# Two-wheel suction-side pool cleaner

**Who and why**
- The buyer is an own-label pool brand that sells through home-improvement chains. The chains reopen prices every year.
- Owners of small in-ground pools want the floor cleaned by the pump they already have, with no cable in the water.

**Volume and price**
- 30,000 a year.
- Aim: 24 dollars ex works for the head without hose, and 3 % less each year.

**What it must do**
- Clean the floor of a 5 x 7 m pool, up to 2.5 m deep, in a 3-hour run.
- Travel at 6 to 9 m/min.
- Leave a wall or corner unaided within 30 s.
- Cross ridges up to 10 mm high, sloping or square-edged, and follow hollows 7 mm deep.
- Pull up to 12 m of floating hose; allow 10 N of drag.
- Come back onto its wheels after landing on its side.

**Fits and limits**
- Water supply: 0.3 bar of pump suction, about 90 l/min.
- Hose: standard 38 mm (1.5 in) pool hose taper. Hose sections are stock items.
- The head fits a carton 320 x 260 x 280 mm inside.
- At most 3.2 kg with the first 2.4 m of hose.
- It is lifted out by hand, full of water: 80 N.

**Environment and service**
- Chlorinated water to 32 °C, sand, leaves, full sun.
- 1,000 running hours.
- The owner can open it and clear a blockage with one screwdriver.

**Our shop**
- A plastics firm with its own tool room, presses, machining, welding and assembly. Regular suppliers cover castings, sheet metal, turned and sintered parts, rubber, foam, springs, wire, extrusions and standard parts.

# The design

**How much pull, how fast**

1. *Tyres 195 mm across.* 10 N of hose drag at 97.5 mm radius is 1.0 N m. I rate the drive at 1.5 N m for both wheels together, which is 15 N at the tread. The teeth are sized for 3 N m on one wheel, since the other may slip. At 12.5 rpm the head travels π × 0.195 × 12.5 = 7.7 m/min.

**Torque from dirty water**

2. *A turbine with six folding vanes.* Fixed blades that sealed on both sides would carry as much water back as forward and give no net torque. Hinged vanes open to 41 mm radius in front and fold to 33.5 behind. Vanes 48 wide give 48 × (41² − 33.5²)/2 = 13,400 mm³ of torque per unit of pressure. The wheels need 1.5/33.8 = 0.044 N m, or 0.033 bar of the 0.3 available, before losses. The chamber's round wall spans 67°, more than the 60° between vanes, so one vane always closes the passage.

3. *The last reduction sits in the wheel.* The turbine's 10 teeth drive 26, through two idlers; then 10 drive a ring of 130: 2.6 × 13 = 33.8. A 26-tooth gear on the axle would take 3 N m / 16.25 mm = 185 N at its teeth. The ring takes 37 N.

**Turning with no sensor**

4. *One wheel reverses.* Merely stopping it would swing the head round that wheel at 28°/s, with the far tyre sweeping a wide arc into the wall. Reversed, the head turns near its middle at (128 + 166) mm/s over a 257 mm track, or 65°/s. The wheel therefore carries a second gear, with 100 outward teeth. The left pinion, 15.75 mm across, moves between two rings 17 mm apart and never touches both.

5. *A cam sets the times.* Six identical 37/12 gears give 859:1 and turn the cam in about two minutes. Worms would need fewer stages, but also shafts at right angles with their own seats. Five notches give a turn about every 24 s, within the 30 s limit at this speed. Their unlike lengths hold reverse for about 1.5 to 4 s, so the paths differ.

6. *Springs set the pinion's grip.* Two springs press the slide against the cam with 16 N forward and 10 N back. In reverse, with the whole rated torque on this pinion, the teeth push the slide away with 18.5 × tan 20° × 1.1 = 7.4 N; the 1.1 is there because the pinion lies outside the slide's bearing. The springs hold that. At twice the torque it is 15 N, and the pinion may slip out: stiffer springs must hold more than that before release.

**Staying on an uneven floor**

7. *Eight hinged flaps.* A rigid skirt 2 mm off the floor would stop at the first ridge. Each flap runs on two shoes, droops 22° and lifts 26°. Fully lifted, its lowest point is 11 mm up; the fixed hinge straps are 12 mm up.

8. *A tail roller 95 mm behind the axle.* It takes the drive's reaction, 1.5/0.095 = 16 N, and about 15 N from the hose, whose 10 N pull 140 mm above the axle. Both would otherwise press on the rear flaps.

9. *Foam high in the shell.* About 440 cm³ lifts 3.7 N at 65 mm above the axle: 0.24 N m toward upright. On its side, the head's remaining 2 N hold it down with 0.20. A block of 170 cm³ would miss, with 0.10 against 0.42. The foam therefore fills the shell from just above the turbine's hood, and its front corners are cut off to clear the barrel. Two hollow floats carry the hose near the head. One hump on each tyre rocks the head once a turn.

**Chlorine, sun and sand**

10. *Materials by exposure.* Outer covers and hose floats are ASA for the sun. Covers inside are ABS. Gears, wheels and flaps are acetal, which runs wet without grease. The drive shafts, with their pinions, are glass-filled PP for stiffness, the tyres TPU. The other shafts, the pins and the axles are 316 stainless.

11. *Ball bearings only where load or alignment needs them.* There are two 698 in each wheel, a 6801 and a 6800 on the right shaft, and a 6801 on the left. The turbine, idlers and timing gears run on plain 6.35 mm shafts with 0.2 mm of play.

**Lifting and opening**

12. *A latch in front, two screws behind.* A latch alone is quicker to open, but the handle lifts the body through this joint. The latch button lies 0.9 mm behind the shell's raised oval, so a flat wall cannot press it.

**Water path**

There is no cable. Water passes under the flaps, through the inlet (567 mm², 2.6 m/s at 90 l/min), chamber, cover and swivel cone into the hose. The cone turns on a loose HDPE ring.

**Making it**

- At 30,000 a year nearly everything is injection moulded, with walls about 2.5 mm and drafted sides. The price aim decides the repeats: one wheel, one flap, one vane and one reduction gear each serve every place.
- Lower body: side cores at both ends. The right shaft's bearing seats and the right axle seat are then bored in one set-up, which fixes their 75 mm centre distance.
- Wheels: bearing seats bored after moulding. Drive shafts: bearing seats turned.
- Shafts and rods are cut from bright bar; axles are turned. The roller pin is cold-headed, springs are coiled, foam is moulded.
- Hose floats: two halves, ultrasonically welded.
- Bought: bearings, screws, bolts, threaded inserts, clips, hose.

**Putting it together**

1. Fit inserts and stub axles; screw on the front panel with its latch.
2. Thread turbine, three reduction gears and cam on the main shaft, the other three gears on their pin, and lay both shafts in together.
3. Add the idlers, right shaft, keeper, drive gear and retainer.
4. Add the left shaft with slide, roller and springs, then its cover.
5. Screw on the turbine cover; add foam and swivel cone.
6. Fit inlet, flaps and tail roller.
7. Latch and screw down the shell with its handle.
8. Fit the wheels, then hose and floats.

To clear a blockage, pull off the hose, undo two screws, press the latch and lift the shell. Lift off cone and foam; three more screws of the same size free the turbine cover.

**Check against the brief**

- Speed: 7.7 m/min by design; to be tested, since leakage past the vanes sets the turbine's speed: at 420 rpm only about 36 of the 90 l/min turn it. The 9 m/min limit needs 48 to leak past; with no leak it would do 19. The gaps must be calculated, and a bypass added if they pass less.
- Floor in 3 h: to be tested. A 212 mm mouth sweeps 1.6 m²/min; with a third of the time lost to turns, that is more than five times the floor.
- Leaving corners in 30 s: a turn comes every 23 to 26 s at 7.7 m/min, but up to 33 s at 6, where the cam would need a sixth notch; to be tested. The wheels must slip at a wall, because if they stall the cam stops too.
- Ridges: the flaps clear sloping ones of 10 mm; whether the tyres grip well enough to climb them is to be tested. Square edges missed: above 5 mm they stop the front flaps until the head turns away. Before release the flaps' toes must stand above 10 mm, and further out so that their ramps stay flat, and the tail must be changed to climb too: such an edge meets its roller at 60°, where the hose's 15 N alone takes 15 × tan 60° = 26 N of push, and the drive gives 15. Whether the tyres can mount it has to be worked out. The model doesn't have the changes to flaps and tail yet: it still has the low toes and the tail roller as described.
- Hollows of 7 mm: met; the shoes reach 8 mm down.
- Hose drag: the drive gives 15 N against 10. Grip and tipping back are to be tested: the head weighs only about 2 N under water with the foam that righting needs, and relies on suction. At 10 N the tail roller takes 10 × 238/95 = 25 N before the wheels carry any, so the suction's down force has to be worked out first.
- Righting: not shown; the sum passes narrowly, on an estimated weight, and 0.5 N more would undo it. Weight, centre of gravity and the foam's lift at 2.5 m are to be measured, then righting tested. Without foam the head weighs about 5.7 N under water, with it 5.7 − 3.7 = 2.0 N. On its side, that holds it down with 2.0 × 0.0975 = 0.20 N m, against the foam's 3.7 × 0.065 = 0.24. The cost is room in the shell and weight on the tyres.
- Hose taper: the cone runs from 37 to 38.6 mm; its grip in stock cuffs is to be tested.
- Carton: met, at 290 x 230 x 238 mm, or 249 high standing on its humps.
- Mass: 2.7 kg estimated, within 3.2; to be weighed.
- Lift: 80 N on a single 2.9 mm handle screw is 80/(π × 2.9 × 7) = 1.3 MPa in its thread. The whole path is to be tested.
- 1,000 hours: to be tested. That is 25 million turbine turns. Chlorine and sun age acetal, and the 304 springs will pit before the 316 parts; they must become 316 too. Sand and leaves: to be tested, once the bearings' seals are specified.
- One screwdriver: met; the five screws to undo are all 3.5 mm, with one cross recess.
- Price: not costed against 24 dollars, nor 3 % less each year; that takes a priced parts list before tooling. Repeated parts, few bearings and no electrics serve it.
- Also, the barrel stands 17 mm ahead of the tread, so at a tight cove the shell touches before the tyres; the buyer has yet to be asked for the tightest.

design.py (build123d, millimetres) builds the pieces and their assembly, and ends with product, the parts list, where each made piece names the folder of its shop programs. Its other words: bodies: what moves as one, the first standing still; joins: how the copies of a body hold; joints: a tree, each at 0 in the pose drawn; stops: copies that meet at the end of a range; loops: pins that close a linkage; couples: gears, screws, belts and cables; followers: pushed along until they touch; rolls: how it runs on the floor; springs: their two ends; order: each copy with the way it comes from, and how far; show: about six seconds of the product at work; along: threaded on before the wire is fixed; wobbles: wheels off centre; yearly: how many are made in a year; spec: the ratings, loads, sizes and flows of such a product; turn: leaves its place by turning; drives: what moves each axis. Part 1 of 3:

FILE: design.py
"""Two-wheel suction-side pool cleaner: vane turbine, gear drive to both wheels, cam steering."""
import functools
import math
from collections import namedtuple

from build123d import *


# The pieces of the body have their origin in the middle of the wheel axle. The front is -y, the right wheel is at -x.
AXLE_Z = 97.5
WALL = 2.5
RIB = 2.0
DRAFT = 0.6
GAP = 0.3
BARB = 0.8
LEAD_IN = 0.8

# Barrel, shared by shell, front panel and lower body
BODY_X = 110.5
BARREL_R = 114
WAIST_X, WAIST_R, WAIST_BLEND = 84, 93.5, 14
FLARE_MID_R, FLARE_R = 94.4, 96.5
SEAM_Z = 3
EAR_X, EAR_Z, EAR_R = 108, 22, 18.5
SMILE_X, SMILE_DEPTH, SMILE_SLOPE = 81.5, 28.5, 12
SHOULDER_Z, SHOULDER_R, SHOULDER_SLOPE = -31.5, 10, 3
CHEEK_Y, CHEEK_BLEND = 68, 5
OVAL_X, OVAL_Z, OVAL_RISE, OVAL_SINK = 31, 15.5, 0.9, 1

# Lower body
FLOOR_Y, FLOOR_Z = 55.6, -56
APRON_Z = -69.5
BULKHEAD_X, RECESS_X, RECESS_R = 96, 98.5, 92.3
PLATE_R, PLATE_Z = 95.5, -94
SHELF_Y, SHELF_Z = -87.5, -22
KEEL_Y, KEEL_Z = 17, -76.3
DRAIN_Y, DRAIN_XS, DRAIN_SIZE = 41, (48, 58, 68, 78, 88), (16, 3.5)
TOWER_D = 9
AXLE_BOSS_D, AXLE_BOSS_X, AXLE_RIB_ANGLES = 17, 112.5, (-50, -90, -130)
KEY_Y, KEY_Z = (45, 57), 16  # keys that locate the shell in the bulkheads
SHELL_SCREWS, SHELL_SEAT_Z, SHELL_WELL_D = [(side * 48, 78) for side in (-1, 1)], 30, 8  # they carry the body by the handle

# Top shell and handle
DECK_Z, DECK_X, DECK_RISE, DECK_BLEND = 101, 37, (52, 108.5), 14
OUTLET_Y, OUTLET_HOLE = -12, 41
VENT_Y, VENT_SIZE = -68, (12, 4.5)
DISH_CENTRE, DISH_R = (0, 85, 102), 46  # finger room under the handle
FOOT_Y, FOOT_Z = 88, 52
COLLAR_D, COLLAR_HOLE, COLLAR_Z, COLLAR_SLOPE = 77, 47, 108.8, 5.5
HANDLE_W, HANDLE_SEAM_Y, HANDLE_SEAM_W = 30, 30, 0.8
HANDLE_TOP = [(20, 111.2), (44, 115.3), (63, 112.5), (80, 100.5), (95, 77), (101.5, FOOT_Z)]
HANDLE_UNDER = [(26, DECK_Z), (46, 105), (72, 93), (85, 73), (FOOT_Y + 0.5, FOOT_Z)]
COLLAR_SCREWS = [(side * 23, OUTLET_Y + 21.5) for side in (-1, 1)]
FOOT_SCREW = (0, 95)

# Front panel and latch
PANEL_X, PANEL_FOOT_X, PANEL_FOOT_Z = 82.5, 106, -70
PANEL_LINE = [(-71.5, SHOULDER_Z + 1), (-67, -52), (-58.6, PANEL_FOOT_Z)]
PANEL_SCREWS = [(side * 54, -79) for side in (-1, 1)]  # driven from below
WELL_D, WELL_Z, PANEL_BOSS_D, PANEL_BOSS_Z = 6.2, -24, 6.8, -14
BUTTON_X, BUTTON_H = 26.5, 9.3
TONGUE_Y, TONGUE_W, TONGUE_Z = -102, 16, -6
TOOTH_W, TOOTH_Z, TOOTH_TOP, TOOTH_L, LATCH_STROKE = 9, -2.5, 1.5, 3.2, 3.5
STEM_D, STEM_Z, STEM_END = 5, -4.6, -85
POST_Y, POST_X, POST_Z = -87.5, 9, 1.5
TRAY_Y = TONGUE_Y + GAP + WALL
LATCH_SPRING = dict(wire=0.6, outer=7.2, active_coils=5, free_length=18, fitted_length=round(POST_Y - TRAY_Y, 1))

# Gearing: module, teeth and profile shift, then backlash and dedendum in modules; pressure angle 20
Teeth = namedtuple("Teeth", "module count shift backlash dedendum", defaults=(0.1, 1.25))
PINION, IDLER = Teeth(1.25, 10, 0.3), Teeth(1.25, 26, 0)
# deep roots and wide backlash let the moulded ring gear run 0.4 out of true
WHEEL_PINION, RING, SUN = Teeth(1.25, 10, 0.3, 0.1, 1.4), Teeth(1.25, 130, 0.3, 0.2, 1.4), Teeth(1.25, 100, -0.3, 0.2, 1.4)
SLOW_PINION, SLOW_WHEEL = Teeth(1, 12, 0.3), Teeth(1, 37, -0.3)
PRESSURE_ANGLE, ADDENDUM, TOOTH_DRAFT = 20, 1, 0.5
DRIVE_Y = -RING.module * (RING.count - WHEEL_PINION.count) / 2
IDLER_YS = [DRIVE_Y + IDLER.module * IDLER.count * k for k in (2, 1)]
TURBINE_Y = IDLER_YS[0] + IDLER.module * ((IDLER.count + PINION.count) / 2 + PINION.shift)
SLOW_Y = TURBINE_Y - SLOW_WHEEL.module * (SLOW_WHEEL.count + SLOW_PINION.count) / 2
GEAR_X, GEAR_W, GEAR_HUB_D = -42, 8, 11
IDLER_HUB = (-44.5, -28.3)
SLOW_X, SLOW_STEP, SLOW_W, SLOW_L, SLOW_COUNT = 37, 6, 4.5, 11.8, 6
SLOW_ROOT_RADIUS = 0.35  # in the tooth roots of the reduction gears, which bear the cam's torque
SHAFT_D, BORE_D, SADDLE_W = 6.35, 6.55, 6.45  # 1/4 in shafts
PIN_L, MAIN_SHAFT_L, SHAFT_END_X, SHAFT_CHAMFER = 50, 184, -78.2, 0.5
SLOW_PIN_X = 28
DRIVE_SADDLE_XS, SLOW_SADDLE_XS, SADDLE_Z = (-46.3, -71), (35.3, 74.5), 6
BUTTRESS_Y, BUTTRESS_TOP_W = (-30, 26), 15  # foot and top of the buttress under each saddle of the reduction gears
RETAINER_SCREWS = [(-58.5, -26), (-58.5, 1.5)]

# Turbine
CHAMBER_X, CHAMBER_R, CHAMBER_BACK = 25, 41, 33.5
CHAMBER_BOX_Y = (-36, 54.5)
# the round wall reaches from the inlet duct, 43 degrees below the seam, to SHROUD degrees above it: more than a vane's pitch
DUCT_Y, SHROUD = (-17, 11), 24
SHROUD_Y = TURBINE_Y - CHAMBER_R * math.cos(math.radians(SHROUD))
ROTOR_X, LAND_X, HUB_D, HUB_HOLE_D = 24, 28, 16.4, 16.8  # with its draft, the hub has 0.4 round its lands in the chamber's walls
PLUG_AF, PLUG_L = 10, 8  # the hexagon on the pinion that closes the hollow hub
VANES, PIVOT_R, SOCKET_D, SOCKET_PLAY, ROTOR_DRAFT = 6, 17, 10, 0.35, 0.5
VANE_T, VANE_R, VANE_LEAN, VANE_SWEEP, VANE_FOLD = 2.3, 18.2, 5, 91, 44
VANE_CHORD = VANE_LEAN + VANE_SWEEP / 2
ROOT_BEAD_D, TIP_BEAD_D = 6, 3.8
COVER_SCREWS = [(0, -40.2), (-31.7, 38), (31.7, 38)]
NECK_D, NECK_SEAT_D, NECK_Z = 45.6, 41.6, (80, 90)
ARM_W, ARM_Z = 12, 22
INLET_Z, THROAT_R, CLIP_X, CLIP_W = (-69, -44), 19, 30, 10

# Swivel: 38 mm (1.5 in) pool hose taper
CONE_D, CONE_TOP_Z, CONE_TAPER = 37, 140, 1
CONE_FLANGE_D, SPIGOT_D, BUSH_FLANGE, BUSH_L = 48, 37.6, 1.5, 7

# Drive shafts and steering
OUTER_BEARING, INNER_BEARING, WHEEL_BEARING = (12, 21, 5), (10, 19, 5), (8, 19, 6)
SEAT_PRESS = 0.06  # interference at the bearing seats, which are bored or turned after moulding
SLEEVE_X, SLEEVE_R, PEDESTAL_H = (-107, -64), 12.3, 40
INNER_BEARING_X = SLEEVE_X[1] - 2
KEEPER_SCREWS, KEEPER_HOLE_D = [(-58, side * 9) for side in (-1, 1)], 18.8
PINION_END_X, PINION_CORE_D, COLLAR_L, SHAFT_COLLAR_D = 122.5, 3.6, 2, 16
SPLINE_D, SPLINE_ROOT_D, SPLINE_W, SPLINE_END_X = 9.8, 7.4, 2.4, -46
BALL_X, BALL_D, LOBE_W = -37.5, 11.6, 3
LATTICE_X, LATTICE_CELLS = (-27, 97.4), 8
RAIL_Z, SLIDE_PLAY = 20.1, 0.2  # the slide runs between two rails with this play on each side
SLIDE_X, SLIDE_Y, SLIDE_Z, SLIDE_NOSE_R, STROKE = (98.7, 106.7), (-57, -31), RAIL_Z - SLIDE_PLAY, 12.8, 5.9
STEER_BEARING_X, ROCK_PLAY = (99.4, 104.4), (0.2, 0.5)  # room across and along, in which the bearing rocks as its shaft swings
STEER_COLLAR_D, COVER_SLOT_W = 18, 17.5  # wider than the slot in the slide cover, so the shaft cannot work out of its bearing
# The cam holds the slide further forward by the play of main shaft, cam, roller and bearing, which springs and tooth force take up.
MESH_BIAS = 0.35
STEER_X, STEER_Y = sum(STEER_BEARING_X) / 2, DRIVE_Y - MESH_BIAS
SPRING_SEAT_Y, SPRING_Z, SPRING_ROD_D, SPRING_ROD_END = -80, 16.5, 4.4, -87.5
SLIDE_SPRING = dict(wire=0.7, outer=6.8, active_coils=18, free_length=39, fitted_length=SLIDE_Y[0] - SPRING_SEAT_Y)
SLIDE_COVER_X, SLIDE_COVER_Y = SLIDE_X[1] + GAP, 31
SLIDE_COVER_SCREWS = [(-52, -25), (-17, 12), (25, -8)]
CAM_R, CAM_X, CAM_HUB_D = 45, (87.5, 94.5), 19
CAM_RAMP, CAM_FLOORS, CAM_START = 10, (11, 16, 12, 18, 13), 40  # degrees of cam
CAM_CROWN = 0.3  # the ramp's middle stands so far above half lift: it flattens as the springs and the wheel's teeth push back harder
ROLLER_D, ROLLER_X, ROLLER_BOSS_D = 8, (87, 95), 9
ROLLER_Y = TURBINE_Y - CAM_R - ROLLER_D / 2
ROLLER_PIN_D, ROLLER_PIN_L, ROLLER_PIN_HEAD, ROLLER_PIN_KNURL = 4, 19, (6.5, 1.6), (10, 17.5)

# Wheels; z runs outward from the tire's inner face
WHEEL_X = 112
TIRE_R, TIRE_W, TIRE_BORE_R, TIRE_SHOULDER = 97.5, 33, 90, 5.5
TREADS, GROOVE_W, GROOVE_DEPTH = 63, 2, 2.5
HUMP_H, HUMP_W, HUMP_BASE, HUMP_TIP, HUMP_CROWN, HUMP_ANGLE = 11, 26, 22, 14, 2.5, -58.5
FACE_R, DISH_FLOOR_Z, DISH_FLOOR_R = 83, 20, 57.3
MOUTH_Z, RING_Z, SUN_Z, LUG_Z, LUG_R, LUG_W, TIRE_LIPS = 1.5, 24.5, 26.4, 27, 91.3, 2.6, 7
WHEEL_HUB_D, WHEEL_BEARING_ZS, WHEEL_END_PLAY, WHEEL_RIB_H = 24, (1.5, 13.5), 0.2, 7
PETALS, PETAL_R, PETAL_GAP, PETAL_H, PETAL_WALL = 6, 53, 4.2, 4.5, 1.8
CAP_D, CAP_H, CAP_HOLE, SPOKES, SPOKE_R = 31, 5.8, 10.8, 3, 50
HOOK_R, HOOK_T = (18, 22), 1.6  # snap hooks of the hub cap
# Stub axle: its pilot is pressed into the body, its journal carries both bearings, and the axle bolt clamps it
STUB_PILOT_D, STUB_PILOT_L, STUB_D, STUB_BORE, STUB_CHAMFER = 11, 3.6, WHEEL_BEARING[0] - 0.02, 6.2, 0.3
STUB_Z = (AXLE_BOSS_X - STUB_PILOT_L - WHEEL_X, WHEEL_BEARING_ZS[0], WHEEL_BEARING_ZS[1] + WHEEL_BEARING[2] + WHEEL_END_PLAY)

# Skirts: each flap runs on two shoes, and the water enters under its lip
FLAP_W, FLAP_PITCH, FLAP_Y, FLAP_TOE, TOE_H, FLAP_CHEEK = 52, 53, 53, 3.6, 5, 12
FLAP_GAP, FLAP_RAMP, SHOE_W, SHOE_L, SHOE_X = 2, 27, 8, 4, 17
FLAP_DROOP, FLAP_LIFT = 22, 26  # degrees: the shoes follow the floor 8 down, and the lip rises to 16
HINGE_Y, HINGE_Z, ROD_D, ROD_HOLE_D, KNUCKLE_D = 21, -80.5, 4, 4.3, 8.5
STRAP_X, STRAP_W = 13, 3.5  # two hinges to a flap
E_CLIP, ROD_GROOVE_X = (3.2, 7, 0.6), 107.4  # DIN 6799: groove, outside, thickness
FLAP_XS = [FLAP_PITCH * (k - 1.5) for k in range(4)]
HINGE_XS = [x + side * STRAP_X for x in FLAP_XS for side in (-1, 1)]

# Tail roller: it takes the reaction of the drive and the drag of the hose, and leaves both skirts free
TAIL_Y, TAIL_D, TAIL_W, TAIL_HUB_D = 95, 40, 24, 9
TAIL_Z = TAIL_D / 2 - AXLE_Z
FORK_X, FORK_R, FORK_TOP, FORK_WEB, FORK_HOLE_D = (12.3, 15.1), 7, (60, 104, -15), (70, -52), 4.1
TAIL_GROOVE_X, TAIL_ROD_X = FORK_X[1] + GAP, FORK_X[1] + 3.4

# Inner float: high up and a little ahead of the axle, it rights the cleaner and trims it onto its tail roller
BUOY_X, BUOY_Y, BUOY_Z, BUOY_RIB_X = 78, (OUTLET_Y - 40, OUTLET_Y + 50), (46, 84), 36
BUOY_CORNER = 12  # cut off its front corners, which would meet the barrel

# Hose, 38 mm (1.5 in) pool hose, and its floats; three of its lengths, with shallow ribs and a smooth bore
HOSE_D, HOSE_ROOT_D, HOSE_BORE, HOSE_PITCH = 44, 41.5, 40, 5.4
CUFF_D, CUFF_L, CUFF_Z = 49, 27, 211
LEADER_LINE = [(0, OUTLET_Y, CUFF_Z + CUFF_L), (0, OUTLET_Y, 275), (3, -12, 322), (0, -8, 369), (-7, 5, 405), (-19, 27, 431), (-34, 55, 444)]
ARCH_LINE = [(-84, 128, 443), (-110, 165, 421), (-135, 200, 386), (-157, 235, 344), (-176, 268, 297), (-196, 300, 249), (-219, 335, 192),
             (-241, 366, 145), (-276, 412, 84), (-296, 468, 40), (-268, 524, 24), (-195, 540, 22.5), (-95, 522, 22.5), (-15, 505, 23),
             (30, 503, 24.5)]
LOOP_LINE = [(150, 530, 30), (185, 600, 50), (135, 662, 72), (30, 655, 79), (-160, 640, 82), (-275, 640, 68), (-365, 600, 40), (-405, 530, 26),
             (-410, 480, 24.5)]
JOINT_WAYS = [(-0.58, 0.81, 0.08), (1, 0, 0), (0, -1, 0)]
FLOAT_D, FLOAT_H, FLOAT_BORE, FLOAT_MOUTH, FLOAT_WALL = 78, 30, 43.8, 42.6, 1.8
FLOAT_GROOVES = (4, 51)  # the corrugation that each float sits in, counted from the cuff
FLOAT_STEP, FLOAT_TONGUE = 1.7, 1.5
DIRECTOR_H, DIRECTOR_ANGLE = 0.5, 75  # energy director on the tongue, for a watertight ultrasonic weld
WELD_TRAVEL = FLOAT_TONGUE + DIRECTOR_H - FLOAT_STEP  # the halves lie as under the horn: the seam closes by this as the director melts

# Thread-forming screws (diameter, length, head diameter, head height, pilot hole) and the M6 axle bolts
Screw = namedtuple("Screw", "d length head height pilot")
SMALL_SCREW, COVER_SCREW = Screw(2.9, 9.5, 5.5, 2.4, 2.3), Screw(3.5, 13, 6.6, 2.9, 2.8)
AXLE_BOLT_L = 30
INSERT_D, INSERT_L, INSERT_PILOT = 9, 12, 8.2  # self-tapping insert, M6 inside and M9 x 1 outside

SIDE, PLAN, FRONT = Plane.YZ, Plane.XY, Plane.XZ
ABOUT_AXLE = Plane((0, 0, 0), x_dir=(0, 0, -1), z_dir=(1, 0, 0))
ADD, CUT, KEEP = Mode.ADD, Mode.SUBTRACT, Mode.INTERSECT
SIDES = (-1, 1)
FAR = 200
Via = namedtuple("Via", "u v")


# ---------------------------------------------------------------- sketches and features

def polar(r, angle, centre=(0, 0)):
    return centre[0] + r * math.cos(math.radians(angle)), centre[1] + r * math.sin(math.radians(angle))


def lean(length, angle=DRAFT):
    return length * math.tan(math.radians(angle))


def outline(*points):
    """A closed sketch. A Via point bends its edge into an arc; a third number rounds that corner."""
    edges = []
    for k, start in enumerate(points):
        after, next_after = points[(k + 1) % len(points)], points[(k + 2) % len(points)]
        if isinstance(after, Via):
            edges.append(Edge.make_three_point_arc(start[:2], tuple(after), next_after[:2]))
        elif not isinstance(start, Via):
            edges.append(Edge.make_line(start[:2], after[:2]))
    with BuildSketch() as sketch:
        add(Face(Wire(edges)))
        for corner in (p for p in points if len(p) == 3):
            fillet(sketch.vertices().sort_by_distance((*corner[:2], 0))[0], corner[2])
    return sketch.sketch


def box(u0, u1, v0, v1, radius=0):
    corners = [(u0, v0), (u1, v0), (u1, v1), (u0, v1)]
    return outline(*[(*c, radius) if radius else c for c in corners])


def discs(d, *centres):
    with BuildSketch() as sketch:
        with Locations(*centres or [(0, 0)]):
            Circle(d / 2)
    return sketch.sketch


def slot(start, end, width):
    with BuildSketch() as sketch:
        SlotArc(Edge.make_line(start, end), width)
    return sketch.sketch


def around(sketch, count, start=0):
    with BuildSketch() as pattern:
        with PolarLocations(0, count, start):
            add(sketch)
    return pattern.sketch


def merged(*sketches, less=(), within=None):
    with BuildSketch() as sketch:
        add(sketches)
        if less:
            add(less, mode=CUT)
        if within:
            add(within, mode=KEEP)
    return sketch.sketch


def drafted(sketch, plane, start, end, angle=DRAFT):
    """The sketch extruded from start to end along the plane's normal; its sides lean in by the draft angle."""
    solids = []
    for face in sketch.faces():
        solid = Solid.extrude(face, (0, 0, abs(end - start)))
        if angle:
            solid = solid.draft([f for f in solid.faces() if abs(f.normal_at().Z) < 0.5], Plane.XY, angle)
        solids.append((solid if end > start else solid.mirror(Plane.XY)).moved(plane.offset(start).location))
    return Compound(solids)


def pad(sketch, plane, start, end, mode=ADD, angle=DRAFT):
    add(drafted(sketch, plane, start, end, angle), mode=mode)


def straight(sketch, plane, start, end, mode=ADD):
    extrude(plane.offset(start) * sketch, amount=end - start, dir=plane.z_dir, mode=mode)


def turned(*points, plane=PLAN, mode=ADD):
    """Revolves a half section, given as (radius, height), about the plane's normal."""
    revolve(plane.location * FRONT.location * outline(*points), Axis(plane.origin, plane.z_dir), mode=mode)


def gear_outline(teeth, phase=0, thinner=0.0, internal=False, root_radius=0.0):
    """Involute teeth, one of them at the phase angle. Internal: the room inside a ring gear, with a gap at that angle."""
    m, count, shift, backlash, dedendum = teeth
    alpha, pitch_r = math.radians(PRESSURE_ANGLE), m * count / 2
    base_r = pitch_r * math.cos(alpha)
    out, inward, play = (dedendum, ADDENDUM, -backlash) if internal else (ADDENDUM, dedendum, backlash)
    tip, root = pitch_r + m * (shift + out) - thinner, pitch_r + m * (shift - inward) - thinner
    thickness = m * (math.pi / 2 + 2 * shift * math.tan(alpha) - play) - 2 * thinner

    def half(r):
        at = math.acos(min(base_r / r, 1))
        return math.degrees(thickness / 2 / pitch_r + math.tan(alpha) - alpha - math.tan(at) + at)

    foot = base_r if base_r > root + 0.3 else root
    middle = (foot + tip) / 2
    points = []
    for k in range(count):
        for way in SIDES:
            at = lambda r: polar(r, phase + 360 * k / count + way * half(r))
            corner = (*at(root), root_radius) if root_radius else at(root)
            flank = [corner] * (foot > root) + [at(foot), Via(*at(middle)), at(tip)]
            points += flank[::-way]
    return outline(*points)


def toothed(teeth, start, end, phase=0, internal=False):
    """Long teeth with draft, from their thick start to their slim end; their size holds a gear's width from the end."""
    length = abs(end - start)
    spare = lean(max(length - GEAR_W, 0), TOOTH_DRAFT)
    if internal:
        return drafted(gear_outline(teeth, phase, spare - lean(length, TOOTH_DRAFT), True), PLAN, end, start, TOOTH_DRAFT)
    return drafted(gear_outline(teeth, phase, -spare), PLAN, start, end, TOOTH_DRAFT)


def root_r(teeth):
    return teeth.module * (teeth.count / 2 + teeth.shift - teeth.dedendum)


# ---------------------------------------------------------------- the skin

@functools.cache
def barrel(inset=0.0, swollen=True):
    """The body's round form: flared at the tires, with or without the swelling in the middle."""
    mid_x = (WAIST_X + BODY_X) / 2
    waist = [(WAIST_R - inset, side * WAIST_X) + (WAIST_BLEND + inset,) * swollen for side in SIDES]
    with BuildPart() as part:
        turned((0, -BODY_X), (FLARE_R - inset, -BODY_X), Via(FLARE_MID_R - inset, -mid_x), waist[0], *[Via(BARREL_R - inset, 0)] * swollen,
               waist[1], Via(FLARE_MID_R - inset, mid_x), (FLARE_R - inset, BODY_X), (0, BODY_X), plane=ABOUT_AXLE)
    return part.part


@functools.cache
def bulge(inset, side):
    """What is left of the swelling below the seam: its lower edge is a smile."""
    radius = (SMILE_X ** 2 + SMILE_DEPTH ** 2) / (2 * SMILE_DEPTH)
    axis = Plane((0, 0, SEAM_Z - SMILE_DEPTH + radius), x_dir=(0, 0, 1), z_dir=(0, side, 0))
    near, far = WAIST_R - 14, BARREL_R + 4
    with BuildPart() as part:
        turned((0, near), *[(radius - inset - lean(y - WAIST_R, SMILE_SLOPE), y) for y in (near, far)], (0, far), plane=axis)
        add(barrel(inset), mode=KEEP)
        if not inset:
            fillet([e for e in part.edges() if e.center().Z < -10 and abs(e.center().Y) > WAIST_R], 2)
        straight(box(-FAR, FAR, -FAR, FAR), PLAN, SEAM_Z, FAR, CUT)
    return part.part


def tub_lines(inset):
    """Section of the lower body below the barrel: shoulders, cheeks and floor."""
    half = [(FLOOR_Y - inset * 0.6, FLOOR_Z + inset), (CHEEK_Y - inset * 0.6, SHOULDER_Z + inset),
            (BARREL_R, SHOULDER_Z + inset + lean(BARREL_R - CHEEK_Y, SHOULDER_SLOPE)), (BARREL_R, EAR_Z + 8)]
    return outline(*half, *[(-y, z) for y, z in reversed(half)])


@functools.cache
def tub_section(inset, radius):
    with BuildSketch() as sketch:
        Circle(radius)
        add(tub_lines(inset), mode=KEEP)
        fillet([v for v in sketch.vertices() if abs(v.X) > CHEEK_Y + 5 and v.Y < -10], SHOULDER_R - inset)
    return sketch.sketch


@functools.cache
def tub():
    """Outside of lower body and front panel together."""
    with BuildPart() as part:
        straight(tub_lines(0), SIDE, -BODY_X - 1, BODY_X + 1)
        add(barrel(0, False), mode=KEEP)
        fillet([e for e in part.edges() if abs(e.center().Y) > CHEEK_Y + 15 and e.bounding_box().max.Z < -25 and e.bounding_box().size.X > 5],
               SHOULDER_R)
        add([bulge(0, side) for side in SIDES])
    return part.part


@functools.cache
def tub_room(inset=WALL):
    with BuildPart() as part:
        straight(tub_section(inset, WAIST_R - inset), SIDE, -BODY_X, BODY_X)
        add([bulge(inset, side) for side in SIDES])
    return part.part


def above_seam(gap=0.0):
    """Seen from the front: all that lies above the seam, which turns up into an ear at each end."""
    half = [(EAR_X - gap, SEAM_Z, EAR_R), (EAR_X - gap, EAR_Z + gap), (FAR, EAR_Z + gap), (FAR, FAR)]
    return outline(*half, *[(-p[0], *p[1:]) for p in reversed(half)])


def oval(outer, inner):
    """The oval round the latch, between two insets of the barrel: raised on the shell, sunk in the panel."""
    with BuildPart() as part:
        with BuildSketch(FRONT.offset(BARREL_R - 10)):
            with Locations((0, SEAM_Z)):
                Ellipse(OVAL_X, OVAL_Z)
        extrude(amount=15)
        add(barrel(outer), mode=KEEP)
        add(barrel(inner), mode=CUT)
    return part.part


def chamber_section(inset=0.0):
    """The turbine chamber: round in front, where the vanes open, and flattened behind, where they fold."""
    with BuildSketch() as sketch:
        with BuildLine():
            CenterArc((TURBINE_Y, 0), CHAMBER_R - inset, 90, 180)
            EllipticalCenterArc((TURBINE_Y, 0), CHAMBER_BACK - inset, CHAMBER_R - inset, start_angle=-90, arc_size=180)
        make_face()
    return sketch.sketch


def saddle(y, top):
    """A shaft's seat, open upward, with a lead-in at its top."""
    half = SADDLE_W / 2
    mouth = [(half + lean(top - 1.5, 1), top - 1.5), (half + lean(top, 1) + LEAD_IN, top), (half + lean(top, 1) + LEAD_IN, top + 2)]
    return outline((y - half, 0), Via(y, -half), (y + half, 0), *[(y + u, z) for u, z in mouth], *[(y - u, z) for u, z in reversed(mouth)])


# ---------------------------------------------------------------- lower body

TOWERS = [(at, 0) for at in COVER_SCREWS] + [(at, SADDLE_Z) for at in RETAINER_SCREWS] + [(at, SHELL_SEAT_Z) for at in SHELL_SCREWS]
INSIDE_FLOOR = FLOOR_Z + WALL / 2


@functools.cache
def body_room():
    """The room in the lower body, with all that stands in it taken out."""
    # its walls
    duct = outline((DUCT_Y[0], -20), (DUCT_Y[0] + lean(40), FLOOR_Z - 4), (DUCT_Y[1] - lean(40), FLOOR_Z - 4), (DUCT_Y[1], -20))
    keyway = outline((KEY_Y[0] - 0.1, KEY_Z - GAP), (KEY_Y[1] + 0.1, KEY_Z - GAP), (KEY_Y[1] + GAP, EAR_Z + 1), (KEY_Y[0] - GAP, EAR_Z + 1))
    with BuildPart() as chamber:
        straight(merged(chamber_section(), duct), SIDE, -FAR, FAR)
        pad(box(-CHAMBER_X, CHAMBER_X, -FAR, FAR), PLAN, 0, FLOOR_Z, KEEP)
    with BuildPart() as part:
        add(tub_room())
        pad(box(-BULKHEAD_X - lean(FAR), BULKHEAD_X + lean(FAR), -FAR, FAR), PLAN, FAR, FLOOR_Z, KEEP)
        straight(above_seam(), FRONT, -FAR, FAR)
        for side in SIDES:  # bulkheads
            with BuildPart(mode=CUT):
                straight(merged(discs(2 * (WAIST_R - WALL - GAP)), less=[keyway], within=box(-FAR, FAR, 0, EAR_Z)), SIDE, side * (BULKHEAD_X - 1),
                         side * RECESS_X)
                pad(box(-BULKHEAD_X - lean(FAR), BULKHEAD_X + lean(FAR), -FAR, FAR), PLAN, FAR, FLOOR_Z, CUT)
        # shelf for the front panel
        pad(box(-PANEL_X - GAP - WALL, PANEL_X + GAP + WALL, -FAR, -CHEEK_Y + WALL), PLAN, SHOULDER_Z - 4, SHELF_Z + WALL, CUT)
        # turbine chamber, its locating lips and the end stop of the front idler
        foot = lean(-INSIDE_FLOOR)
        pad(box(-CHAMBER_X - WALL - foot, CHAMBER_X + WALL + foot, CHAMBER_BOX_Y[0] - foot, CHAMBER_BOX_Y[1] + foot), PLAN, INSIDE_FLOOR, 0, CUT)
        add(chamber.part)
        straight(discs(HUB_HOLE_D, (TURBINE_Y, 0)), SIDE, -CHAMBER_X - 4, CHAMBER_X + 4)
        front, back = TURBINE_Y - CHAMBER_R - WALL - 0.2, TURBINE_Y + CHAMBER_BACK + WALL + 0.2
        straight(merged(box(-CHAMBER_X + 0.2, CHAMBER_X - 0.2, back, back + 1.5),
                        *[box(side * (TOWER_D / 2 + 2), side * (CHAMBER_X - 0.2), front - 1.5, front) for side in SIDES]), PLAN, 0, 1.5, CUT)
        pad(box(-CHAMBER_X - WALL - foot, -CHAMBER_X + foot, IDLER_YS[1] - 7, CHAMBER_BOX_Y[0] + 2), PLAN, INSIDE_FLOOR, 0, CUT)
        # saddles for the shafts
        for xs, ys in ((DRIVE_SADDLE_XS, (IDLER_YS[1], IDLER_YS[0], TURBINE_Y)), (SLOW_SADDLE_XS, (SLOW_Y,))):
            with BuildPart(mode=CUT):
                pad(merged(*[box(x - WALL / 2 - foot, x + WALL / 2 + foot, ys[0] - 8.5, ys[-1] + 8.5) for x in xs]), PLAN, INSIDE_FLOOR, SADDLE_Z)
                straight(merged(*[saddle(y, SADDLE_Z) for y in ys]), SIDE, -FAR, FAR, CUT)
        with BuildPart(mode=CUT):  # buttresses, which stand on both keels and keep the reduction gears in mesh
            pad(merged(*[box(x - WALL / 2 - foot, x + WALL / 2 + foot, -FAR, FAR) for x in SLOW_SADDLE_XS]), PLAN, INSIDE_FLOOR, SADDLE_Z)
            straight(outline(*[(y, INSIDE_FLOOR) for y in BUTTRESS_Y], *[(SLOW_Y - side * BUTTRESS_TOP_W / 2, -SADDLE_W / 2 - 1) for side in SIDES]),
                     SIDE, -FAR, FAR, KEEP)
        for x, y in COVER_SCREWS:  # webs from the screw towers to the chamber
            pad(box(x, math.copysign(CHAMBER_X + 1, x), y - 4, y + 4) if x else box(-4, 4, y, CHAMBER_BOX_Y[0] + 1), PLAN, INSIDE_FLOOR, 0, CUT)
        for at, top in TOWERS:
            pad(discs(TOWER_D + 2 * foot, at), PLAN, INSIDE_FLOOR, top, CUT)
            straight(discs(COVER_SCREW.pilot, at), PLAN, top, top - COVER_SCREW.length + 1)
        # housing of the right drive shaft
        with BuildPart(mode=CUT):
            straight(outline((DRIVE_Y - SLEEVE_R - lean(PEDESTAL_H), -PEDESTAL_H), (DRIVE_Y + SLEEVE_R + lean(PEDESTAL_H), -PEDESTAL_H),
                             (DRIVE_Y + SLEEVE_R, 0), Via(DRIVE_Y, SLEEVE_R), (DRIVE_Y - SLEEVE_R, 0)),
                     SIDE, -BULKHEAD_X - 1, 0)
            pad(box(-FAR, SLEEVE_X[1] + lean(PEDESTAL_H), -FAR, FAR), PLAN, -PEDESTAL_H, EAR_Z, KEEP)
    return part.part


def side_recess(side):
    return drafted(tub_section(WALL, RECESS_R), SIDE, side * BODY_X, side * RECESS_X)


def insert_hole(side):
    return drafted(discs(INSERT_PILOT + 0.1), SIDE, side * (AXLE_BOSS_X - STUB_PILOT_L), side * (BULKHEAD_X - 0.5), 0.5)


def sleeve_pocket():
    """Cores out the pedestal under the right drive shaft."""
    with BuildPart() as part:
        for inset, low, corner, end in ((0, SHOULDER_Z + 3.5, 4, -PANEL_X - GAP - WALL), (0.2, SHELF_Z + WALL, 1, SLEEVE_X[1] - WALL)):
            r, half = OUTER_BEARING[1] / 2 + WALL + 0.2 + inset, SLEEVE_R - WALL - inset
            top = -math.sqrt(r ** 2 - half ** 2)
            pad(outline((DRIVE_Y - half, top, 0.8), Via(DRIVE_Y, -r), (DRIVE_Y + half, top, 0.8), (DRIVE_Y + half, low, 1),
                        (DRIVE_Y - half, low, corner)), SIDE, -RECESS_X - 1, end)
    return part.part


def sleeve_bore():
    outer, inner, mouth, x = (OUTER_BEARING[1] - SEAT_PRESS) / 2, (INNER_BEARING[1] - SEAT_PRESS) / 2, SLEEVE_X[0], INNER_BEARING_X
    with BuildPart() as part:
        turned((0, mouth), (outer + 0.4, mouth), (outer, mouth + 0.4), (outer, mouth + OUTER_BEARING[2]), (inner + 0.6, mouth + OUTER_BEARING[2]),
               (inner + 0.2, x - INNER_BEARING[2] - 1), (inner, x - INNER_BEARING[2]), (inner, x), (inner - 1.4, x), (inner - 1.4, SLEEVE_X[1] + 0.3),
               (0, SLEEVE_X[1] + 0.3),
               plane=SIDE.shift_origin((0, DRIVE_Y, 0)))
    return part.part


def slide_windows():
    return merged(slot((STEER_Y, 0), (STEER_Y + STROKE, 0), BALL_D + 2), slot((ROLLER_Y, 0), (ROLLER_Y + STROKE, 0), ROLLER_BOSS_D + 1.2))


def slide_pocket():
    """The rim that guides the slide and stops it at both ends. The rods of the springs pass through notches in their seats."""
    back_y, nose = SLIDE_Y[1] + STROKE + 0.1, (STEER_Y + 0.2, 0)
    screw_y, screw_z = SLIDE_COVER_SCREWS[0]
    notches = [slot((sum(SLIDE_X) / 2, side * SPRING_Z), (BODY_X, side * SPRING_Z), SPRING_ROD_D + 0.4) for side in SIDES]
    with BuildPart() as part:
        pad(merged(box(SPRING_SEAT_Y - WALL, back_y + WALL, -EAR_Z, EAR_Z), discs(2 * (SLIDE_NOSE_R + GAP + RIB), nose),
                   discs(7, *SLIDE_COVER_SCREWS), box(screw_y - 1, screw_y + 1, screw_z, -RAIL_Z),
                   less=[box(SPRING_SEAT_Y, back_y, -RAIL_Z, RAIL_Z), discs(2 * (SLIDE_NOSE_R + GAP), nose)]), SIDE, RECESS_X, SLIDE_COVER_X)
        straight(merged(*notches), FRONT, -SPRING_SEAT_Y - 1, -SPRING_ROD_END + 1, CUT)
        straight(outline((SLIDE_COVER_X, SPRING_SEAT_Y - LEAD_IN), (SLIDE_COVER_X, SPRING_SEAT_Y + 1),
                         (SLIDE_COVER_X - LEAD_IN - 1, SPRING_SEAT_Y + 1)), PLAN, -RAIL_Z, RAIL_Z, CUT)
    return part.part


def tail_fork():
    """Two cheeks under the rear shoulder, tied by a web."""
    (front, back, top), (web_y, web_z), axle = FORK_TOP, FORK_WEB, (TAIL_Y, TAIL_Z)
    spare = lean(top - TAIL_Z, 0.5)
    with BuildPart() as part:
        pad(merged(*[box(side * (FORK_X[0] - spare), side * (FORK_X[1] + spare), 0, FAR) for side in SIDES]), PLAN, top,
            TAIL_Z - FORK_R - 1, angle=0.5)
        pad(box(-FORK_X[0] - 1, FORK_X[0] + 1, web_y, web_y + WALL), PLAN, top, web_z)
        straight(outline((front, top), (front + 1, SHOULDER_Z - 12), polar(FORK_R, 220, axle), Via(*polar(FORK_R, 290, axle)),
                         polar(FORK_R, -2, axle), (back, top)), SIDE, -FAR, FAR, KEEP)
    return part.part


def cheek_blends():
    """The blends from the sloping cheeks into the side plates."""
    blends = []
    for end in SIDES:
        foot = Vector(0, end * FLOOR_Y, FLOOR_Z)
        rise = Vector(0, end * CHEEK_Y, SHOULDER_Z) - foot
        for side in SIDES:
            x, r = EAR_X + 0.1, CHEEK_BLEND
            corner = [(x - r, -0.1), Via(*polar(r, -45, (x - r, r - 0.1))), (x, r - 0.1), (x + 1, r - 0.1), (x + 1, -1), (x - r, -1)]
            section = outline(*[Via(side * p.u, end * p.v) if isinstance(p, Via) else (side * p[0], end * p[1]) for p in corner])
            blends.append(drafted(section, Plane(foot, x_dir=(1, 0, 0), z_dir=rise), 0.5, rise.length + 4, 0))
    return blends


def strap_plan(half):
    """The straps that close round the skirt rods. There is none under the turbine chamber."""
    return merged(*[box(x - STRAP_W / 2, x + STRAP_W / 2, side * HINGE_Y - half, side * HINGE_Y + half) for x in HINGE_XS
                    for side in SIDES if abs(x) > CHAMBER_X])


def strap_eyes():
    """The room in the straps, which is open upward through the floor."""
    r, top = ROD_HOLE_D / 2, FLOOR_Z + WALL + 1
    flare = r + lean(top - HINGE_Z)
    with BuildPart() as part:
        straight(merged(*[outline((y - r, HINGE_Z), Via(y, HINGE_Z - r), (y + r, HINGE_Z), (y + flare, top), (y - flare, top))
                          for y in (-HINGE_Y, HINGE_Y)]), SIDE, -FAR, FAR)
        pad(strap_plan(r + WALL), PLAN, FLOOR_Z + WALL, PLATE_Z, KEEP)
    return part.part


def make_lower_body(drilled=True):
    with BuildPart() as part:
        add(tub())
        for side in SIDES:  # side plates, which close the ends of the suction space
            with BuildPart():
                straight(merged(discs(2 * PLATE_R), within=box(-FAR, FAR, PLATE_Z, -12)), SIDE, side * (EAR_X - 1), side * BODY_X)
                pad(box(-EAR_X - 0.5, EAR_X + 0.5, -FAR, FAR), PLAN, PLATE_Z, 0, CUT)
        add([*cheek_blends(), tail_fork()])
        if drilled:
            straight(discs(FORK_HOLE_D, (TAIL_Y, TAIL_Z)), SIDE, -FAR, FAR, CUT)
        add(body_room(), mode=CUT)
        add([side_recess(side) for side in SIDES], mode=CUT)
        # seat of the front panel
        straight(outline((-CHEEK_Y, SHOULDER_Z), (-CHEEK_Y - 0.2, SHELF_Z), (SHELF_Y - GAP, SHELF_Z), (SHELF_Y - GAP, EAR_Z), (-FAR, EAR_Z),
                         (-FAR, SHOULDER_Z - 2)),
                 SIDE, -PANEL_X - GAP, PANEL_X + GAP, CUT)
        pad(discs(PANEL_BOSS_D, *PANEL_SCREWS), PLAN, SHELF_Z + WALL, PANEL_BOSS_Z)
        straight(discs(SMALL_SCREW.pilot, *PANEL_SCREWS), PLAN, SHELF_Z, PANEL_BOSS_Z, CUT)
        # post of the latch spring, with two gussets and the button's two stops
        with BuildPart():
            pad(box(-POST_X, POST_X, POST_Y - 1, POST_Y + WALL), PLAN, SHELF_Z + 1, POST_Z)
            straight(box(-FAR, FAR, -FAR, FAR), FRONT, -POST_Y, FAR, CUT)
        with BuildPart():
            pad(merged(*[box(side * (POST_X - RIB - 0.5), side * (POST_X - 0.5), POST_Y + 1, 0) for side in SIDES]), PLAN, SHELF_Z + 1, POST_Z)
            straight(outline((POST_Y, SHELF_Z), (-CHEEK_Y + 1, SHELF_Z), (-CHEEK_Y + 1, SHELF_Z + WALL + 1), (POST_Y, 0)), SIDE, -FAR, FAR, KEEP)
        pad(merged(*[box(side * (POST_X - RIB - 0.5), side * (POST_X - 0.5), -BUTTON_H + 1, -1) for side in SIDES]), FRONT, -POST_Y,
            -TRAY_Y - LATCH_STROKE)
        straight(discs(STEM_D + 0.4, (0, STEM_Z)), FRONT, -POST_Y - 3, -POST_Y + 1, CUT)
        # underside: aprons, keels and the straps of the skirt rods
        for side in SIDES:
            pad(box(-EAR_X - 1, EAR_X + 1, side * (FLOOR_Y - RIB), side * (FLOOR_Y - 0.05)), PLAN, FLOOR_Z, APRON_Z)
            pad(box(-EAR_X - 1, EAR_X + 1, side * KEEL_Y, side * (KEEL_Y + WALL)), PLAN, FLOOR_Z, KEEL_Z)
            pad(merged(*[box(x - STRAP_W / 2, x + STRAP_W / 2, side * KEEL_Y, side * (KEEL_Y + WALL)) for x in HINGE_XS if abs(x) < CHAMBER_X]), PLAN,
                FLOOR_Z, HINGE_Z + ROD_HOLE_D / 2)
            straight(discs(ROD_HOLE_D, (-HINGE_Y, HINGE_Z), (HINGE_Y, HINGE_Z)), SIDE, side * (EAR_X - 2), side * BODY_X, CUT)
        pad(strap_plan(ROD_HOLE_D / 2 + WALL), PLAN, FLOOR_Z + WALL, HINGE_Z - ROD_HOLE_D / 2 - WALL)
        add(strap_eyes(), mode=CUT)
        # the chamber's curved floor and the screw towers are cored from below
        with BuildPart(mode=CUT):
            straight(merged(outline((CHAMBER_BOX_Y[0] + WALL, -WALL), (CHAMBER_BOX_Y[0] + WALL - lean(54), FLOOR_Z), (-KEEL_Y - WALL, FLOOR_Z),
                                    (-KEEL_Y - WALL - lean(54), -WALL)),
                            outline((DUCT_Y[1] + WALL + lean(54), -WALL), (DUCT_Y[1] + WALL, FLOOR_Z), (KEEL_Y, FLOOR_Z), (KEEL_Y - lean(54), -WALL)),
                            outline((KEEL_Y + WALL + lean(54), -WALL), (KEEL_Y + WALL, FLOOR_Z), (CHAMBER_BOX_Y[1] - WALL + lean(54), FLOOR_Z),
                                    (CHAMBER_BOX_Y[1] - WALL, -WALL)),
                            less=[chamber_section(-WALL)]), SIDE, -FAR, FAR)
            pad(box(-CHAMBER_X + 0.2, CHAMBER_X - 0.2, -FAR, FAR), PLAN, FLOOR_Z, 0, KEEP)
        for at, top in TOWERS:
            pad(discs(TOWER_D - 3, at), PLAN, KEEL_Z - 1, top - COVER_SCREW.length - 1, CUT, 0.5)
        # windows for the inlet's clips, and drains
        middle = sum(DUCT_Y) / 2
        straight(merged(*[box(side * (CLIP_X - 1.2), side * (CLIP_X + RIB + 0.1), middle - CLIP_W / 2 - GAP, middle + CLIP_W / 2 + GAP)
                          for side in SIDES],
                        *[slot((a * x, b * DRAIN_Y - DRAIN_SIZE[0] / 2), (a * x, b * DRAIN_Y + DRAIN_SIZE[0] / 2), DRAIN_SIZE[1])
                          for x in DRAIN_XS for a, b in ((-1, 1), (1, 1), (1, -1))]), PLAN, FLOOR_Z, FLOOR_Z + WALL, CUT)
        # axle bosses, ribbed down to the floor
        ribs = [box(AXLE_BOSS_D / 2 - 1, FAR, -RIB / 2, RIB / 2).moved(Rot(Z=angle)) for angle in AXLE_RIB_ANGLES]
        for side in SIDES:
            pad(discs(AXLE_BOSS_D), SIDE, side * RECESS_X, side * AXLE_BOSS_X)
            pad(merged(*ribs, within=box(-FAR, FAR, INSIDE_FLOOR, 0)), SIDE, side * RECESS_X, side * (BODY_X - 0.5))
            seat, floor = (STUB_PILOT_D - SEAT_PRESS) / 2, AXLE_BOSS_X - STUB_PILOT_L
            turned((0, side * AXLE_BOSS_X), (seat + 0.4, side * AXLE_BOSS_X), (seat, side * (AXLE_BOSS_X - 0.4)), (seat, side * floor),
                   (0, side * floor), plane=SIDE, mode=CUT)
            add(insert_hole(side), mode=CUT)
        # right side: bearing sleeve and the bosses of its keeper
        pad(merged(discs(OUTER_BEARING[1] + 2 * WALL, (DRIVE_Y, 0)), discs(7, *KEEPER_SCREWS)), SIDE, -RECESS_X, SLEEVE_X[0])
        add([sleeve_bore(), sleeve_pocket()], mode=CUT)
        straight(discs(SMALL_SCREW.pilot, *KEEPER_SCREWS), SIDE, SLEEVE_X[0], -RECESS_X, CUT)
        # left side: pocket of the steering slide
        add(slide_pocket())
        straight(discs(SMALL_SCREW.pilot, *SLIDE_COVER_SCREWS), SIDE, SLIDE_COVER_X, RECESS_X, CUT)
        straight(merged(slide_windows(), saddle(TURBINE_Y, EAR_Z)), SIDE, BULKHEAD_X - 1, RECESS_X, CUT)
    return part.part


# ---------------------------------------------------------------- shell, handle, panel, latch

@functools.cache
def shell_form(inset=0.0):
    """The barrel with the flat deck round the outlet, the finger dish and the seat of the handle's foot."""
    rise_x, rise_z = DECK_RISE
    half = [(DECK_X + 6 + inset * 0.3, DECK_Z - inset, 20 + inset), (rise_x + 12 + inset * 0.3, DECK_Z - inset + (rise_z - DECK_Z) * 1.6),
            (rise_x + 12 + inset * 0.3, FAR)]
    with BuildPart() as part:
        add(barrel(inset))
        straight(outline(*half, *[(-p[0], *p[1:]) for p in reversed(half)]), FRONT, -FAR, FAR, CUT)
        fillet([e for e in part.edges() if e.center().Z > DECK_Z - inset - 1 and e.bounding_box().size.Y > 0.5 and abs(e.center().Y) > 1],
               DECK_BLEND - inset)
        with Locations(Location(DISH_CENTRE, (0, 90, 0)) * Rot(Z=135)):
            Sphere(DISH_R + inset, mode=CUT)
        pad(box(-HANDLE_W / 2 - 1.5 - inset, HANDLE_W / 2 + 1.5 + inset, FOOT_Y - 0.3 - inset, BARREL_R), PLAN, FOOT_Z + 20, FOOT_Z - inset, CUT)
    return part.part


def shell_wells():
    floor = SHELL_SEAT_Z + WALL
    return drafted(discs(SHELL_WELL_D + 2 * lean(DECK_Z - floor), *SHELL_SCREWS), PLAN, DECK_Z, floor)

def make_top_shell():
    with BuildPart() as inside:
        add(shell_form(WALL))
        for side in SIDES:
            # end wall with its key, and rib that holds the float down
            wall, spare = (side * (BULKHEAD_X - 0.3), side * (RECESS_X + 0.3)), lean(FLARE_R - KEY_Z, 0.5)
            pad(box(*wall, -FAR, FAR), PLAN, FLARE_R, EAR_Z + GAP, CUT, 0.5)
            pad(box(*wall, KEY_Y[0] - spare, KEY_Y[1] + spare), PLAN, FLARE_R, KEY_Z, CUT, 0.5)
            pad(box(side * BUOY_RIB_X, side * (BUOY_RIB_X + RIB), BUOY_Y[0] + 6, BUOY_Y[1] - 6), PLAN, DECK_Z, BUOY_Z[1] + 0.1, CUT, 0.5)
        pad(discs(SHELL_WELL_D + 2 * RIB + 2 * lean(DECK_Z - SHELL_SEAT_Z), *SHELL_SCREWS), PLAN, DECK_Z, SHELL_SEAT_Z, CUT)
        pad(box(-TONGUE_W / 2 - 0.5, TONGUE_W / 2 + 0.5, TONGUE_Y - WALL - 0.4, TONGUE_Y + 0.4), PLAN, 52, TONGUE_Z, CUT, 0.5)
        pad(merged(*[box(side * (TONGUE_W / 2 - RIB), side * (TONGUE_W / 2 - 0.2), -BARREL_R, TONGUE_Y - 1) for side in SIDES]), PLAN, 48, SEAM_Z,
            CUT, 0.5)
        pad(discs(OUTLET_HOLE + 2 * WALL, (0, OUTLET_Y)), PLAN, DECK_Z, NECK_Z[1] + BUSH_FLANGE + WALL + 0.9, CUT)
    with BuildPart() as part:
        add([shell_form(), oval(-OVAL_RISE, WALL / 2)])
        straight(above_seam(0.2), FRONT, -FAR, FAR, KEEP)
        pad(box(-BODY_X - lean(EAR_Z - 1), BODY_X + lean(EAR_Z - 1), -FAR, FAR), PLAN, 0, FAR, KEEP)
        add(inside.part, mode=CUT)
        # the latch tongue reaches below the seam
        pad(box(-TONGUE_W / 2 - 0.5 + lean(49, 0.5), TONGUE_W / 2 + 0.5 - lean(49, 0.5), TONGUE_Y - WALL - 0.4 + lean(49, 0.5),
                TONGUE_Y + 0.4 - lean(49, 0.5)), PLAN, SEAM_Z, TONGUE_Z, angle=0.5)
        straight(box(-TOOTH_W / 2 - GAP, TOOTH_W / 2 + GAP, TOOTH_Z - 0.1, TOOTH_TOP + GAP), FRONT, -TONGUE_Y - 1, -TONGUE_Y + WALL + 1, CUT)
        straight(outline((TONGUE_Y + 0.1, TONGUE_Z + 1.7), (TONGUE_Y - 1.2, TONGUE_Z - 0.1), (TONGUE_Y + 0.1, TONGUE_Z - 0.1)), SIDE, -TONGUE_W,
                 TONGUE_W, CUT)
        # outlet, air vent, screw holes of the handle and the wells of the shell's two screws
        pad(discs(OUTLET_HOLE + 0.2, (0, OUTLET_Y)), PLAN, NECK_Z[1], DECK_Z + 1, CUT)
        pad(slot((-(VENT_SIZE[0] - VENT_SIZE[1]) / 2, VENT_Y), ((VENT_SIZE[0] - VENT_SIZE[1]) / 2, VENT_Y), VENT_SIZE[1]), PLAN, DECK_Z - 5,
            DECK_Z - 20, CUT)
        straight(discs(SMALL_SCREW.d + 0.4, *COLLAR_SCREWS), PLAN, DECK_Z - WALL, DECK_Z, CUT)
        straight(discs(SMALL_SCREW.d + 0.4, FOOT_SCREW), PLAN, FOOT_Z - WALL, FOOT_Z, CUT)
        add(shell_wells(), mode=CUT)
        straight(discs(COVER_SCREW.d + 0.4, *SHELL_SCREWS), PLAN, SHELL_SEAT_Z, SHELL_SEAT_Z + WALL, CUT)
    return part.part


def handle_side(inset=0.0, deep=0.0):
    """Side view of the handle's arch; deep takes its underside down so far."""
    with BuildSketch() as sketch:
        with BuildLine():
            top = Spline(*HANDLE_TOP)
            if inset:
                top = Spline(*[top @ (k / 10) + (top % (k / 10)).rotate(Axis.Z, -90) * inset for k in range(11)])
        with BuildLine() as line:
            add(top)
            if deep:
                Polyline(top @ 1, ((top @ 1).X + 0.1, FOOT_Z - deep), ((top @ 0).X, FOOT_Z - deep), top @ 0)
            else:
                Spline(*HANDLE_UNDER)
                Polyline(top @ 0, (HANDLE_TOP[0][0], DECK_Z), HANDLE_UNDER[0])
                Line(HANDLE_UNDER[-1], top @ 1)
        make_face(line.edges())
    return sketch.sketch


@functools.cache
def handle_form(inset=0.0):
    """Collar and arch in one; with an inset, the hollow under them."""
    top = Plane((0, OUTLET_Y, COLLAR_Z - inset), z_dir=(0, -lean(1, COLLAR_SLOPE), 1))
    with BuildPart() as arch:
        straight(handle_side(inset, 3 if inset else 0), SIDE, -FAR, FAR)
        pad(box(-HANDLE_W / 2 - 0.5 + inset, HANDLE_W / 2 + 0.5 - inset, 0, FAR), PLAN, FOOT_Z - 4, FAR / 1.5, KEEP)
        if not inset:
            fillet([e for e in arch.edges() if e.length > 105], 2.5)
    with BuildPart() as part:
        pad(discs(COLLAR_D - 2 * inset, (0, OUTLET_Y)), PLAN, DECK_Z - inset, COLLAR_Z + 10, angle=1.5)
        split(bisect_by=top, keep=Keep.BOTTOM)
        if not inset:
            fillet(part.faces().sort_by(Axis.Z)[-1].edges(), 1.2)
        add(arch.part)
    return part.part


def make_handle():
    with BuildPart() as hollow:
        add(handle_form(RIB))
        pad(discs(COLLAR_HOLE + 2 * RIB + 0.4, (0, OUTLET_Y)), PLAN, COLLAR_Z + 8, DECK_Z - 3, CUT)
        pad(discs(6.8, *COLLAR_SCREWS), PLAN, COLLAR_Z + 8, DECK_Z, CUT)
        pad(discs(6.8, FOOT_SCREW), PLAN, FOOT_Z + 40, FOOT_Z, CUT)
    with BuildPart() as part:
        add(handle_form())
        add(hollow.part, mode=CUT)
        with BuildPart(mode=CUT):  # the seam between collar and arch
            straight(box(-FAR, FAR, HANDLE_SEAM_Y, HANDLE_SEAM_Y + HANDLE_SEAM_W), PLAN, COLLAR_Z, FAR)
            straight(handle_side(HANDLE_SEAM_W / 2, 3), SIDE, -FAR, FAR, CUT)
        pad(discs(COLLAR_HOLE + 0.3, (0, OUTLET_Y)), PLAN, COLLAR_Z + 8, DECK_Z - 1, CUT)
        pad(discs(SMALL_SCREW.pilot + 0.1, *COLLAR_SCREWS), PLAN, DECK_Z, DECK_Z + 8, CUT)
        pad(discs(SMALL_SCREW.pilot + 0.1, FOOT_SCREW), PLAN, FOOT_Z, FOOT_Z + 14, CUT)
    return part.part


def button_face(inset=0.0):
    """Front view of the latch button: flat on top, an arc below."""
    if inset > 0:
        return outline((3 * inset - BUTTON_X, 0), Via(0, inset - BUTTON_H), (BUTTON_X - 3 * inset, 0))
    x = BUTTON_X + 2.5 - inset * 3
    return outline((-x, -inset, 1.3 - inset), Via(0, inset - BUTTON_H), (x, -inset, 1.3 - inset))


def panel_skirt(thickness=WALL - 0.2):
    (y0, z0), (y1, z1), (y2, z2) = PANEL_LINE
    return outline((y0, z0), Via(y1, z1), (y2, z2), (y2 + thickness, z2), Via(y1 + thickness, z1), (y0 + thickness, z0))


def make_front_panel():
    half = [(PANEL_X, SHOULDER_Z + 2), (PANEL_X + 1.5, SHOULDER_Z - 1), Via(90, -55), (PANEL_FOOT_X, PANEL_FOOT_Z + 3),
            (PANEL_FOOT_X, PANEL_FOOT_Z - 1)]
    with BuildPart() as lower:
        straight(panel_skirt(), SIDE, -FAR, FAR)
        straight(outline(*half, *[Via(-p.u, p.v) if isinstance(p, Via) else (-p[0], p[1]) for p in reversed(half)]), FRONT, 0, FAR, KEEP)
        straight(merged(*[box(side * PANEL_X, side * FAR, SHOULDER_Z - 0.1, 0) for side in SIDES]), FRONT, 0, FAR, CUT)
    with BuildPart() as room:
        add(tub_room())
        # the wells of the screws, each with a rib that bears on the shelf
        pad(discs(WELL_D + 3.6, *PANEL_SCREWS), PLAN, SHOULDER_Z, SHELF_Z, CUT)
        pad(merged(*[box(x - 0.8, x + 0.8, -BARREL_R, y) for x, y in PANEL_SCREWS]), PLAN, SHOULDER_Z, SHELF_Z, CUT)
    with BuildPart() as part:
        add(tub())
        add(oval(-OVAL_RISE, OVAL_SINK), mode=CUT)
        straight(box(-PANEL_X, PANEL_X, -FAR, PANEL_LINE[0][0] + WALL - 0.2), PLAN, SHOULDER_Z - 1, SEAM_Z, KEEP)
        add(room.part, mode=CUT)
        add(lower.part)
        straight(button_face(-GAP), FRONT, BARREL_R - 10, BARREL_R + 5, CUT)
        pad(discs(WELL_D, *PANEL_SCREWS), PLAN, SHOULDER_Z - 1, WELL_Z, CUT)
        straight(discs(SMALL_SCREW.d + 0.4, *PANEL_SCREWS), PLAN, WELL_Z, SHELF_Z, CUT)
    return part.part


def make_latch_button():
    """Its face lies in the panel's recess, behind the shell's raised oval, which meets a pool wall first."""
    wall_y = TONGUE_Y + GAP
    with BuildPart() as flange:
        pad(box(-10, 10, -BARREL_R, -BARREL_R + 6), PLAN, -BUTTON_H + 1.5, -BUTTON_H - 2.5)
        add(barrel(WALL), mode=KEEP)
    with BuildPart() as part:
        straight(button_face(), FRONT, -TRAY_Y, BARREL_R + 6)
        add(barrel(), mode=KEEP)
        straight(outline((TRAY_Y, STEM_Z), (TRAY_Y - lean(10), STEM_Z + 10), (-FAR, STEM_Z + 10), (-FAR, STEM_Z - 10),
                         (TRAY_Y - lean(10), STEM_Z - 10)), SIDE, -FAR, FAR, KEEP)
        add(flange.part)
        with BuildPart(mode=CUT):
            straight(button_face(RIB), FRONT, -wall_y, BARREL_R)
            add(barrel(WALL + 0.2), mode=KEEP)
            pad(box(-FAR, FAR, -FAR, wall_y), PLAN, 0, -BUTTON_H, KEEP)
        pad(box(-TOOTH_W / 2 - 0.5, TOOTH_W / 2 + 0.5, wall_y - TOOTH_L - 0.6, wall_y + 0.15), PLAN, -BUTTON_H - 1, TOOTH_Z, CUT)
        straight(outline((wall_y + RIB, 0), (wall_y + 1, TOOTH_TOP), (wall_y, TOOTH_TOP), (wall_y - TOOTH_L, TOOTH_Z + 0.6),
                         (wall_y - TOOTH_L, TOOTH_Z), (wall_y + 0.5, TOOTH_Z)), SIDE, -TOOTH_W / 2, TOOTH_W / 2)
        turned((0, TRAY_Y - 0.5), (STEM_D / 2, TRAY_Y - 0.5), (STEM_D / 2, STEM_END - 0.6), (STEM_D / 2 - 0.6, STEM_END), (0, STEM_END),
               plane=Plane((0, 0, STEM_Z), x_dir=(1, 0, 0), z_dir=(0, 1, 0)))
    return part.part


def make_inner_float():
    """It goes over the neck of the turbine cover and sits on the corners of its duct; the shell's ribs hold it down."""
    with BuildPart() as part:
        half = [(BUOY_X - BUOY_CORNER, BUOY_Y[0], 6), (BUOY_X, BUOY_Y[0] + BUOY_CORNER, 6), (BUOY_X, BUOY_Y[1], 6)]
        pad(outline(*half, *[(-p[0], *p[1:]) for p in reversed(half)]), PLAN, *BUOY_Z, angle=1)
        fillet(part.faces().sort_by(Axis.Z)[-1].edges(), 3)
        pad(discs(NECK_D + 2.4, (0, OUTLET_Y)), PLAN, *BUOY_Z, CUT, 1)
        add(cover_duct(-0.05), mode=CUT)
    return part.part


# ---------------------------------------------------------------- turbine and swivel
# What turns is built along z

def moulded_bore(start, waist, end, d=BORE_D):
    """A bore whose two core pins meet at its waist."""
    turned((0, start), (d / 2 + lean(waist - start), start), (d / 2, waist), (d / 2 + lean(end - waist), end), (0, end), mode=CUT)


def vane_point(share):
    """A point on the vane's middle line, from its root (0) to its tip (1)."""
    return polar(VANE_R, VANE_LEAN - 90 + share * VANE_SWEEP, polar(VANE_R, VANE_LEAN + 90))


def vane_blade(thickness, length=1.0):
    with BuildSketch() as sketch:
        SlotArc(Edge.make_three_point_arc(*[vane_point(length * share) for share in (0, 0.5, 1)]), thickness)
    return sketch.sketch


def vane_fold(angle):
    """How far the chamber's wall folds the vane whose root stands at that angle."""
    for fold in range(4 * VANE_FOLD):
        tip_y, tip_z = polar(math.hypot(*vane_point(1)), angle + fold / 4 + math.degrees(math.atan2(*vane_point(1)[::-1])), polar(PIVOT_R, angle))
        rim = [polar(TIP_BEAD_D / 2 + 0.05, a, (tip_y, tip_z)) for a in range(0, 360, 10)]
        if all(math.hypot(y / (CHAMBER_BACK if y > 0 else CHAMBER_R), z / CHAMBER_R) <= 1 for y, z in rim):
            break
    return fold / 4


def make_vane():
    """Its chord lies along x. The root bead swells toward its ends as the socket does: it bears all along, and clicks in past the socket's waist."""
    r = ROOT_BEAD_D / 2
    end = r + lean(ROTOR_X, ROTOR_DRAFT)
    with BuildPart() as part:
        straight(merged(vane_blade(VANE_T), discs(TIP_BEAD_D, vane_point(1))).moved(Rot(Z=-VANE_CHORD)), PLAN, -ROTOR_X, ROTOR_X)
        turned((0, -ROTOR_X), (end - 0.5, -ROTOR_X), (end - 0.01, 0.5 - ROTOR_X), (r, 0), (end - 0.01, ROTOR_X - 0.5), (end - 0.5, ROTOR_X),
               (0, ROTOR_X))
    return part.part


def hexagon(across_flats):
    return outline(*[polar(across_flats / math.sqrt(3), 60 * k) for k in range(6)])
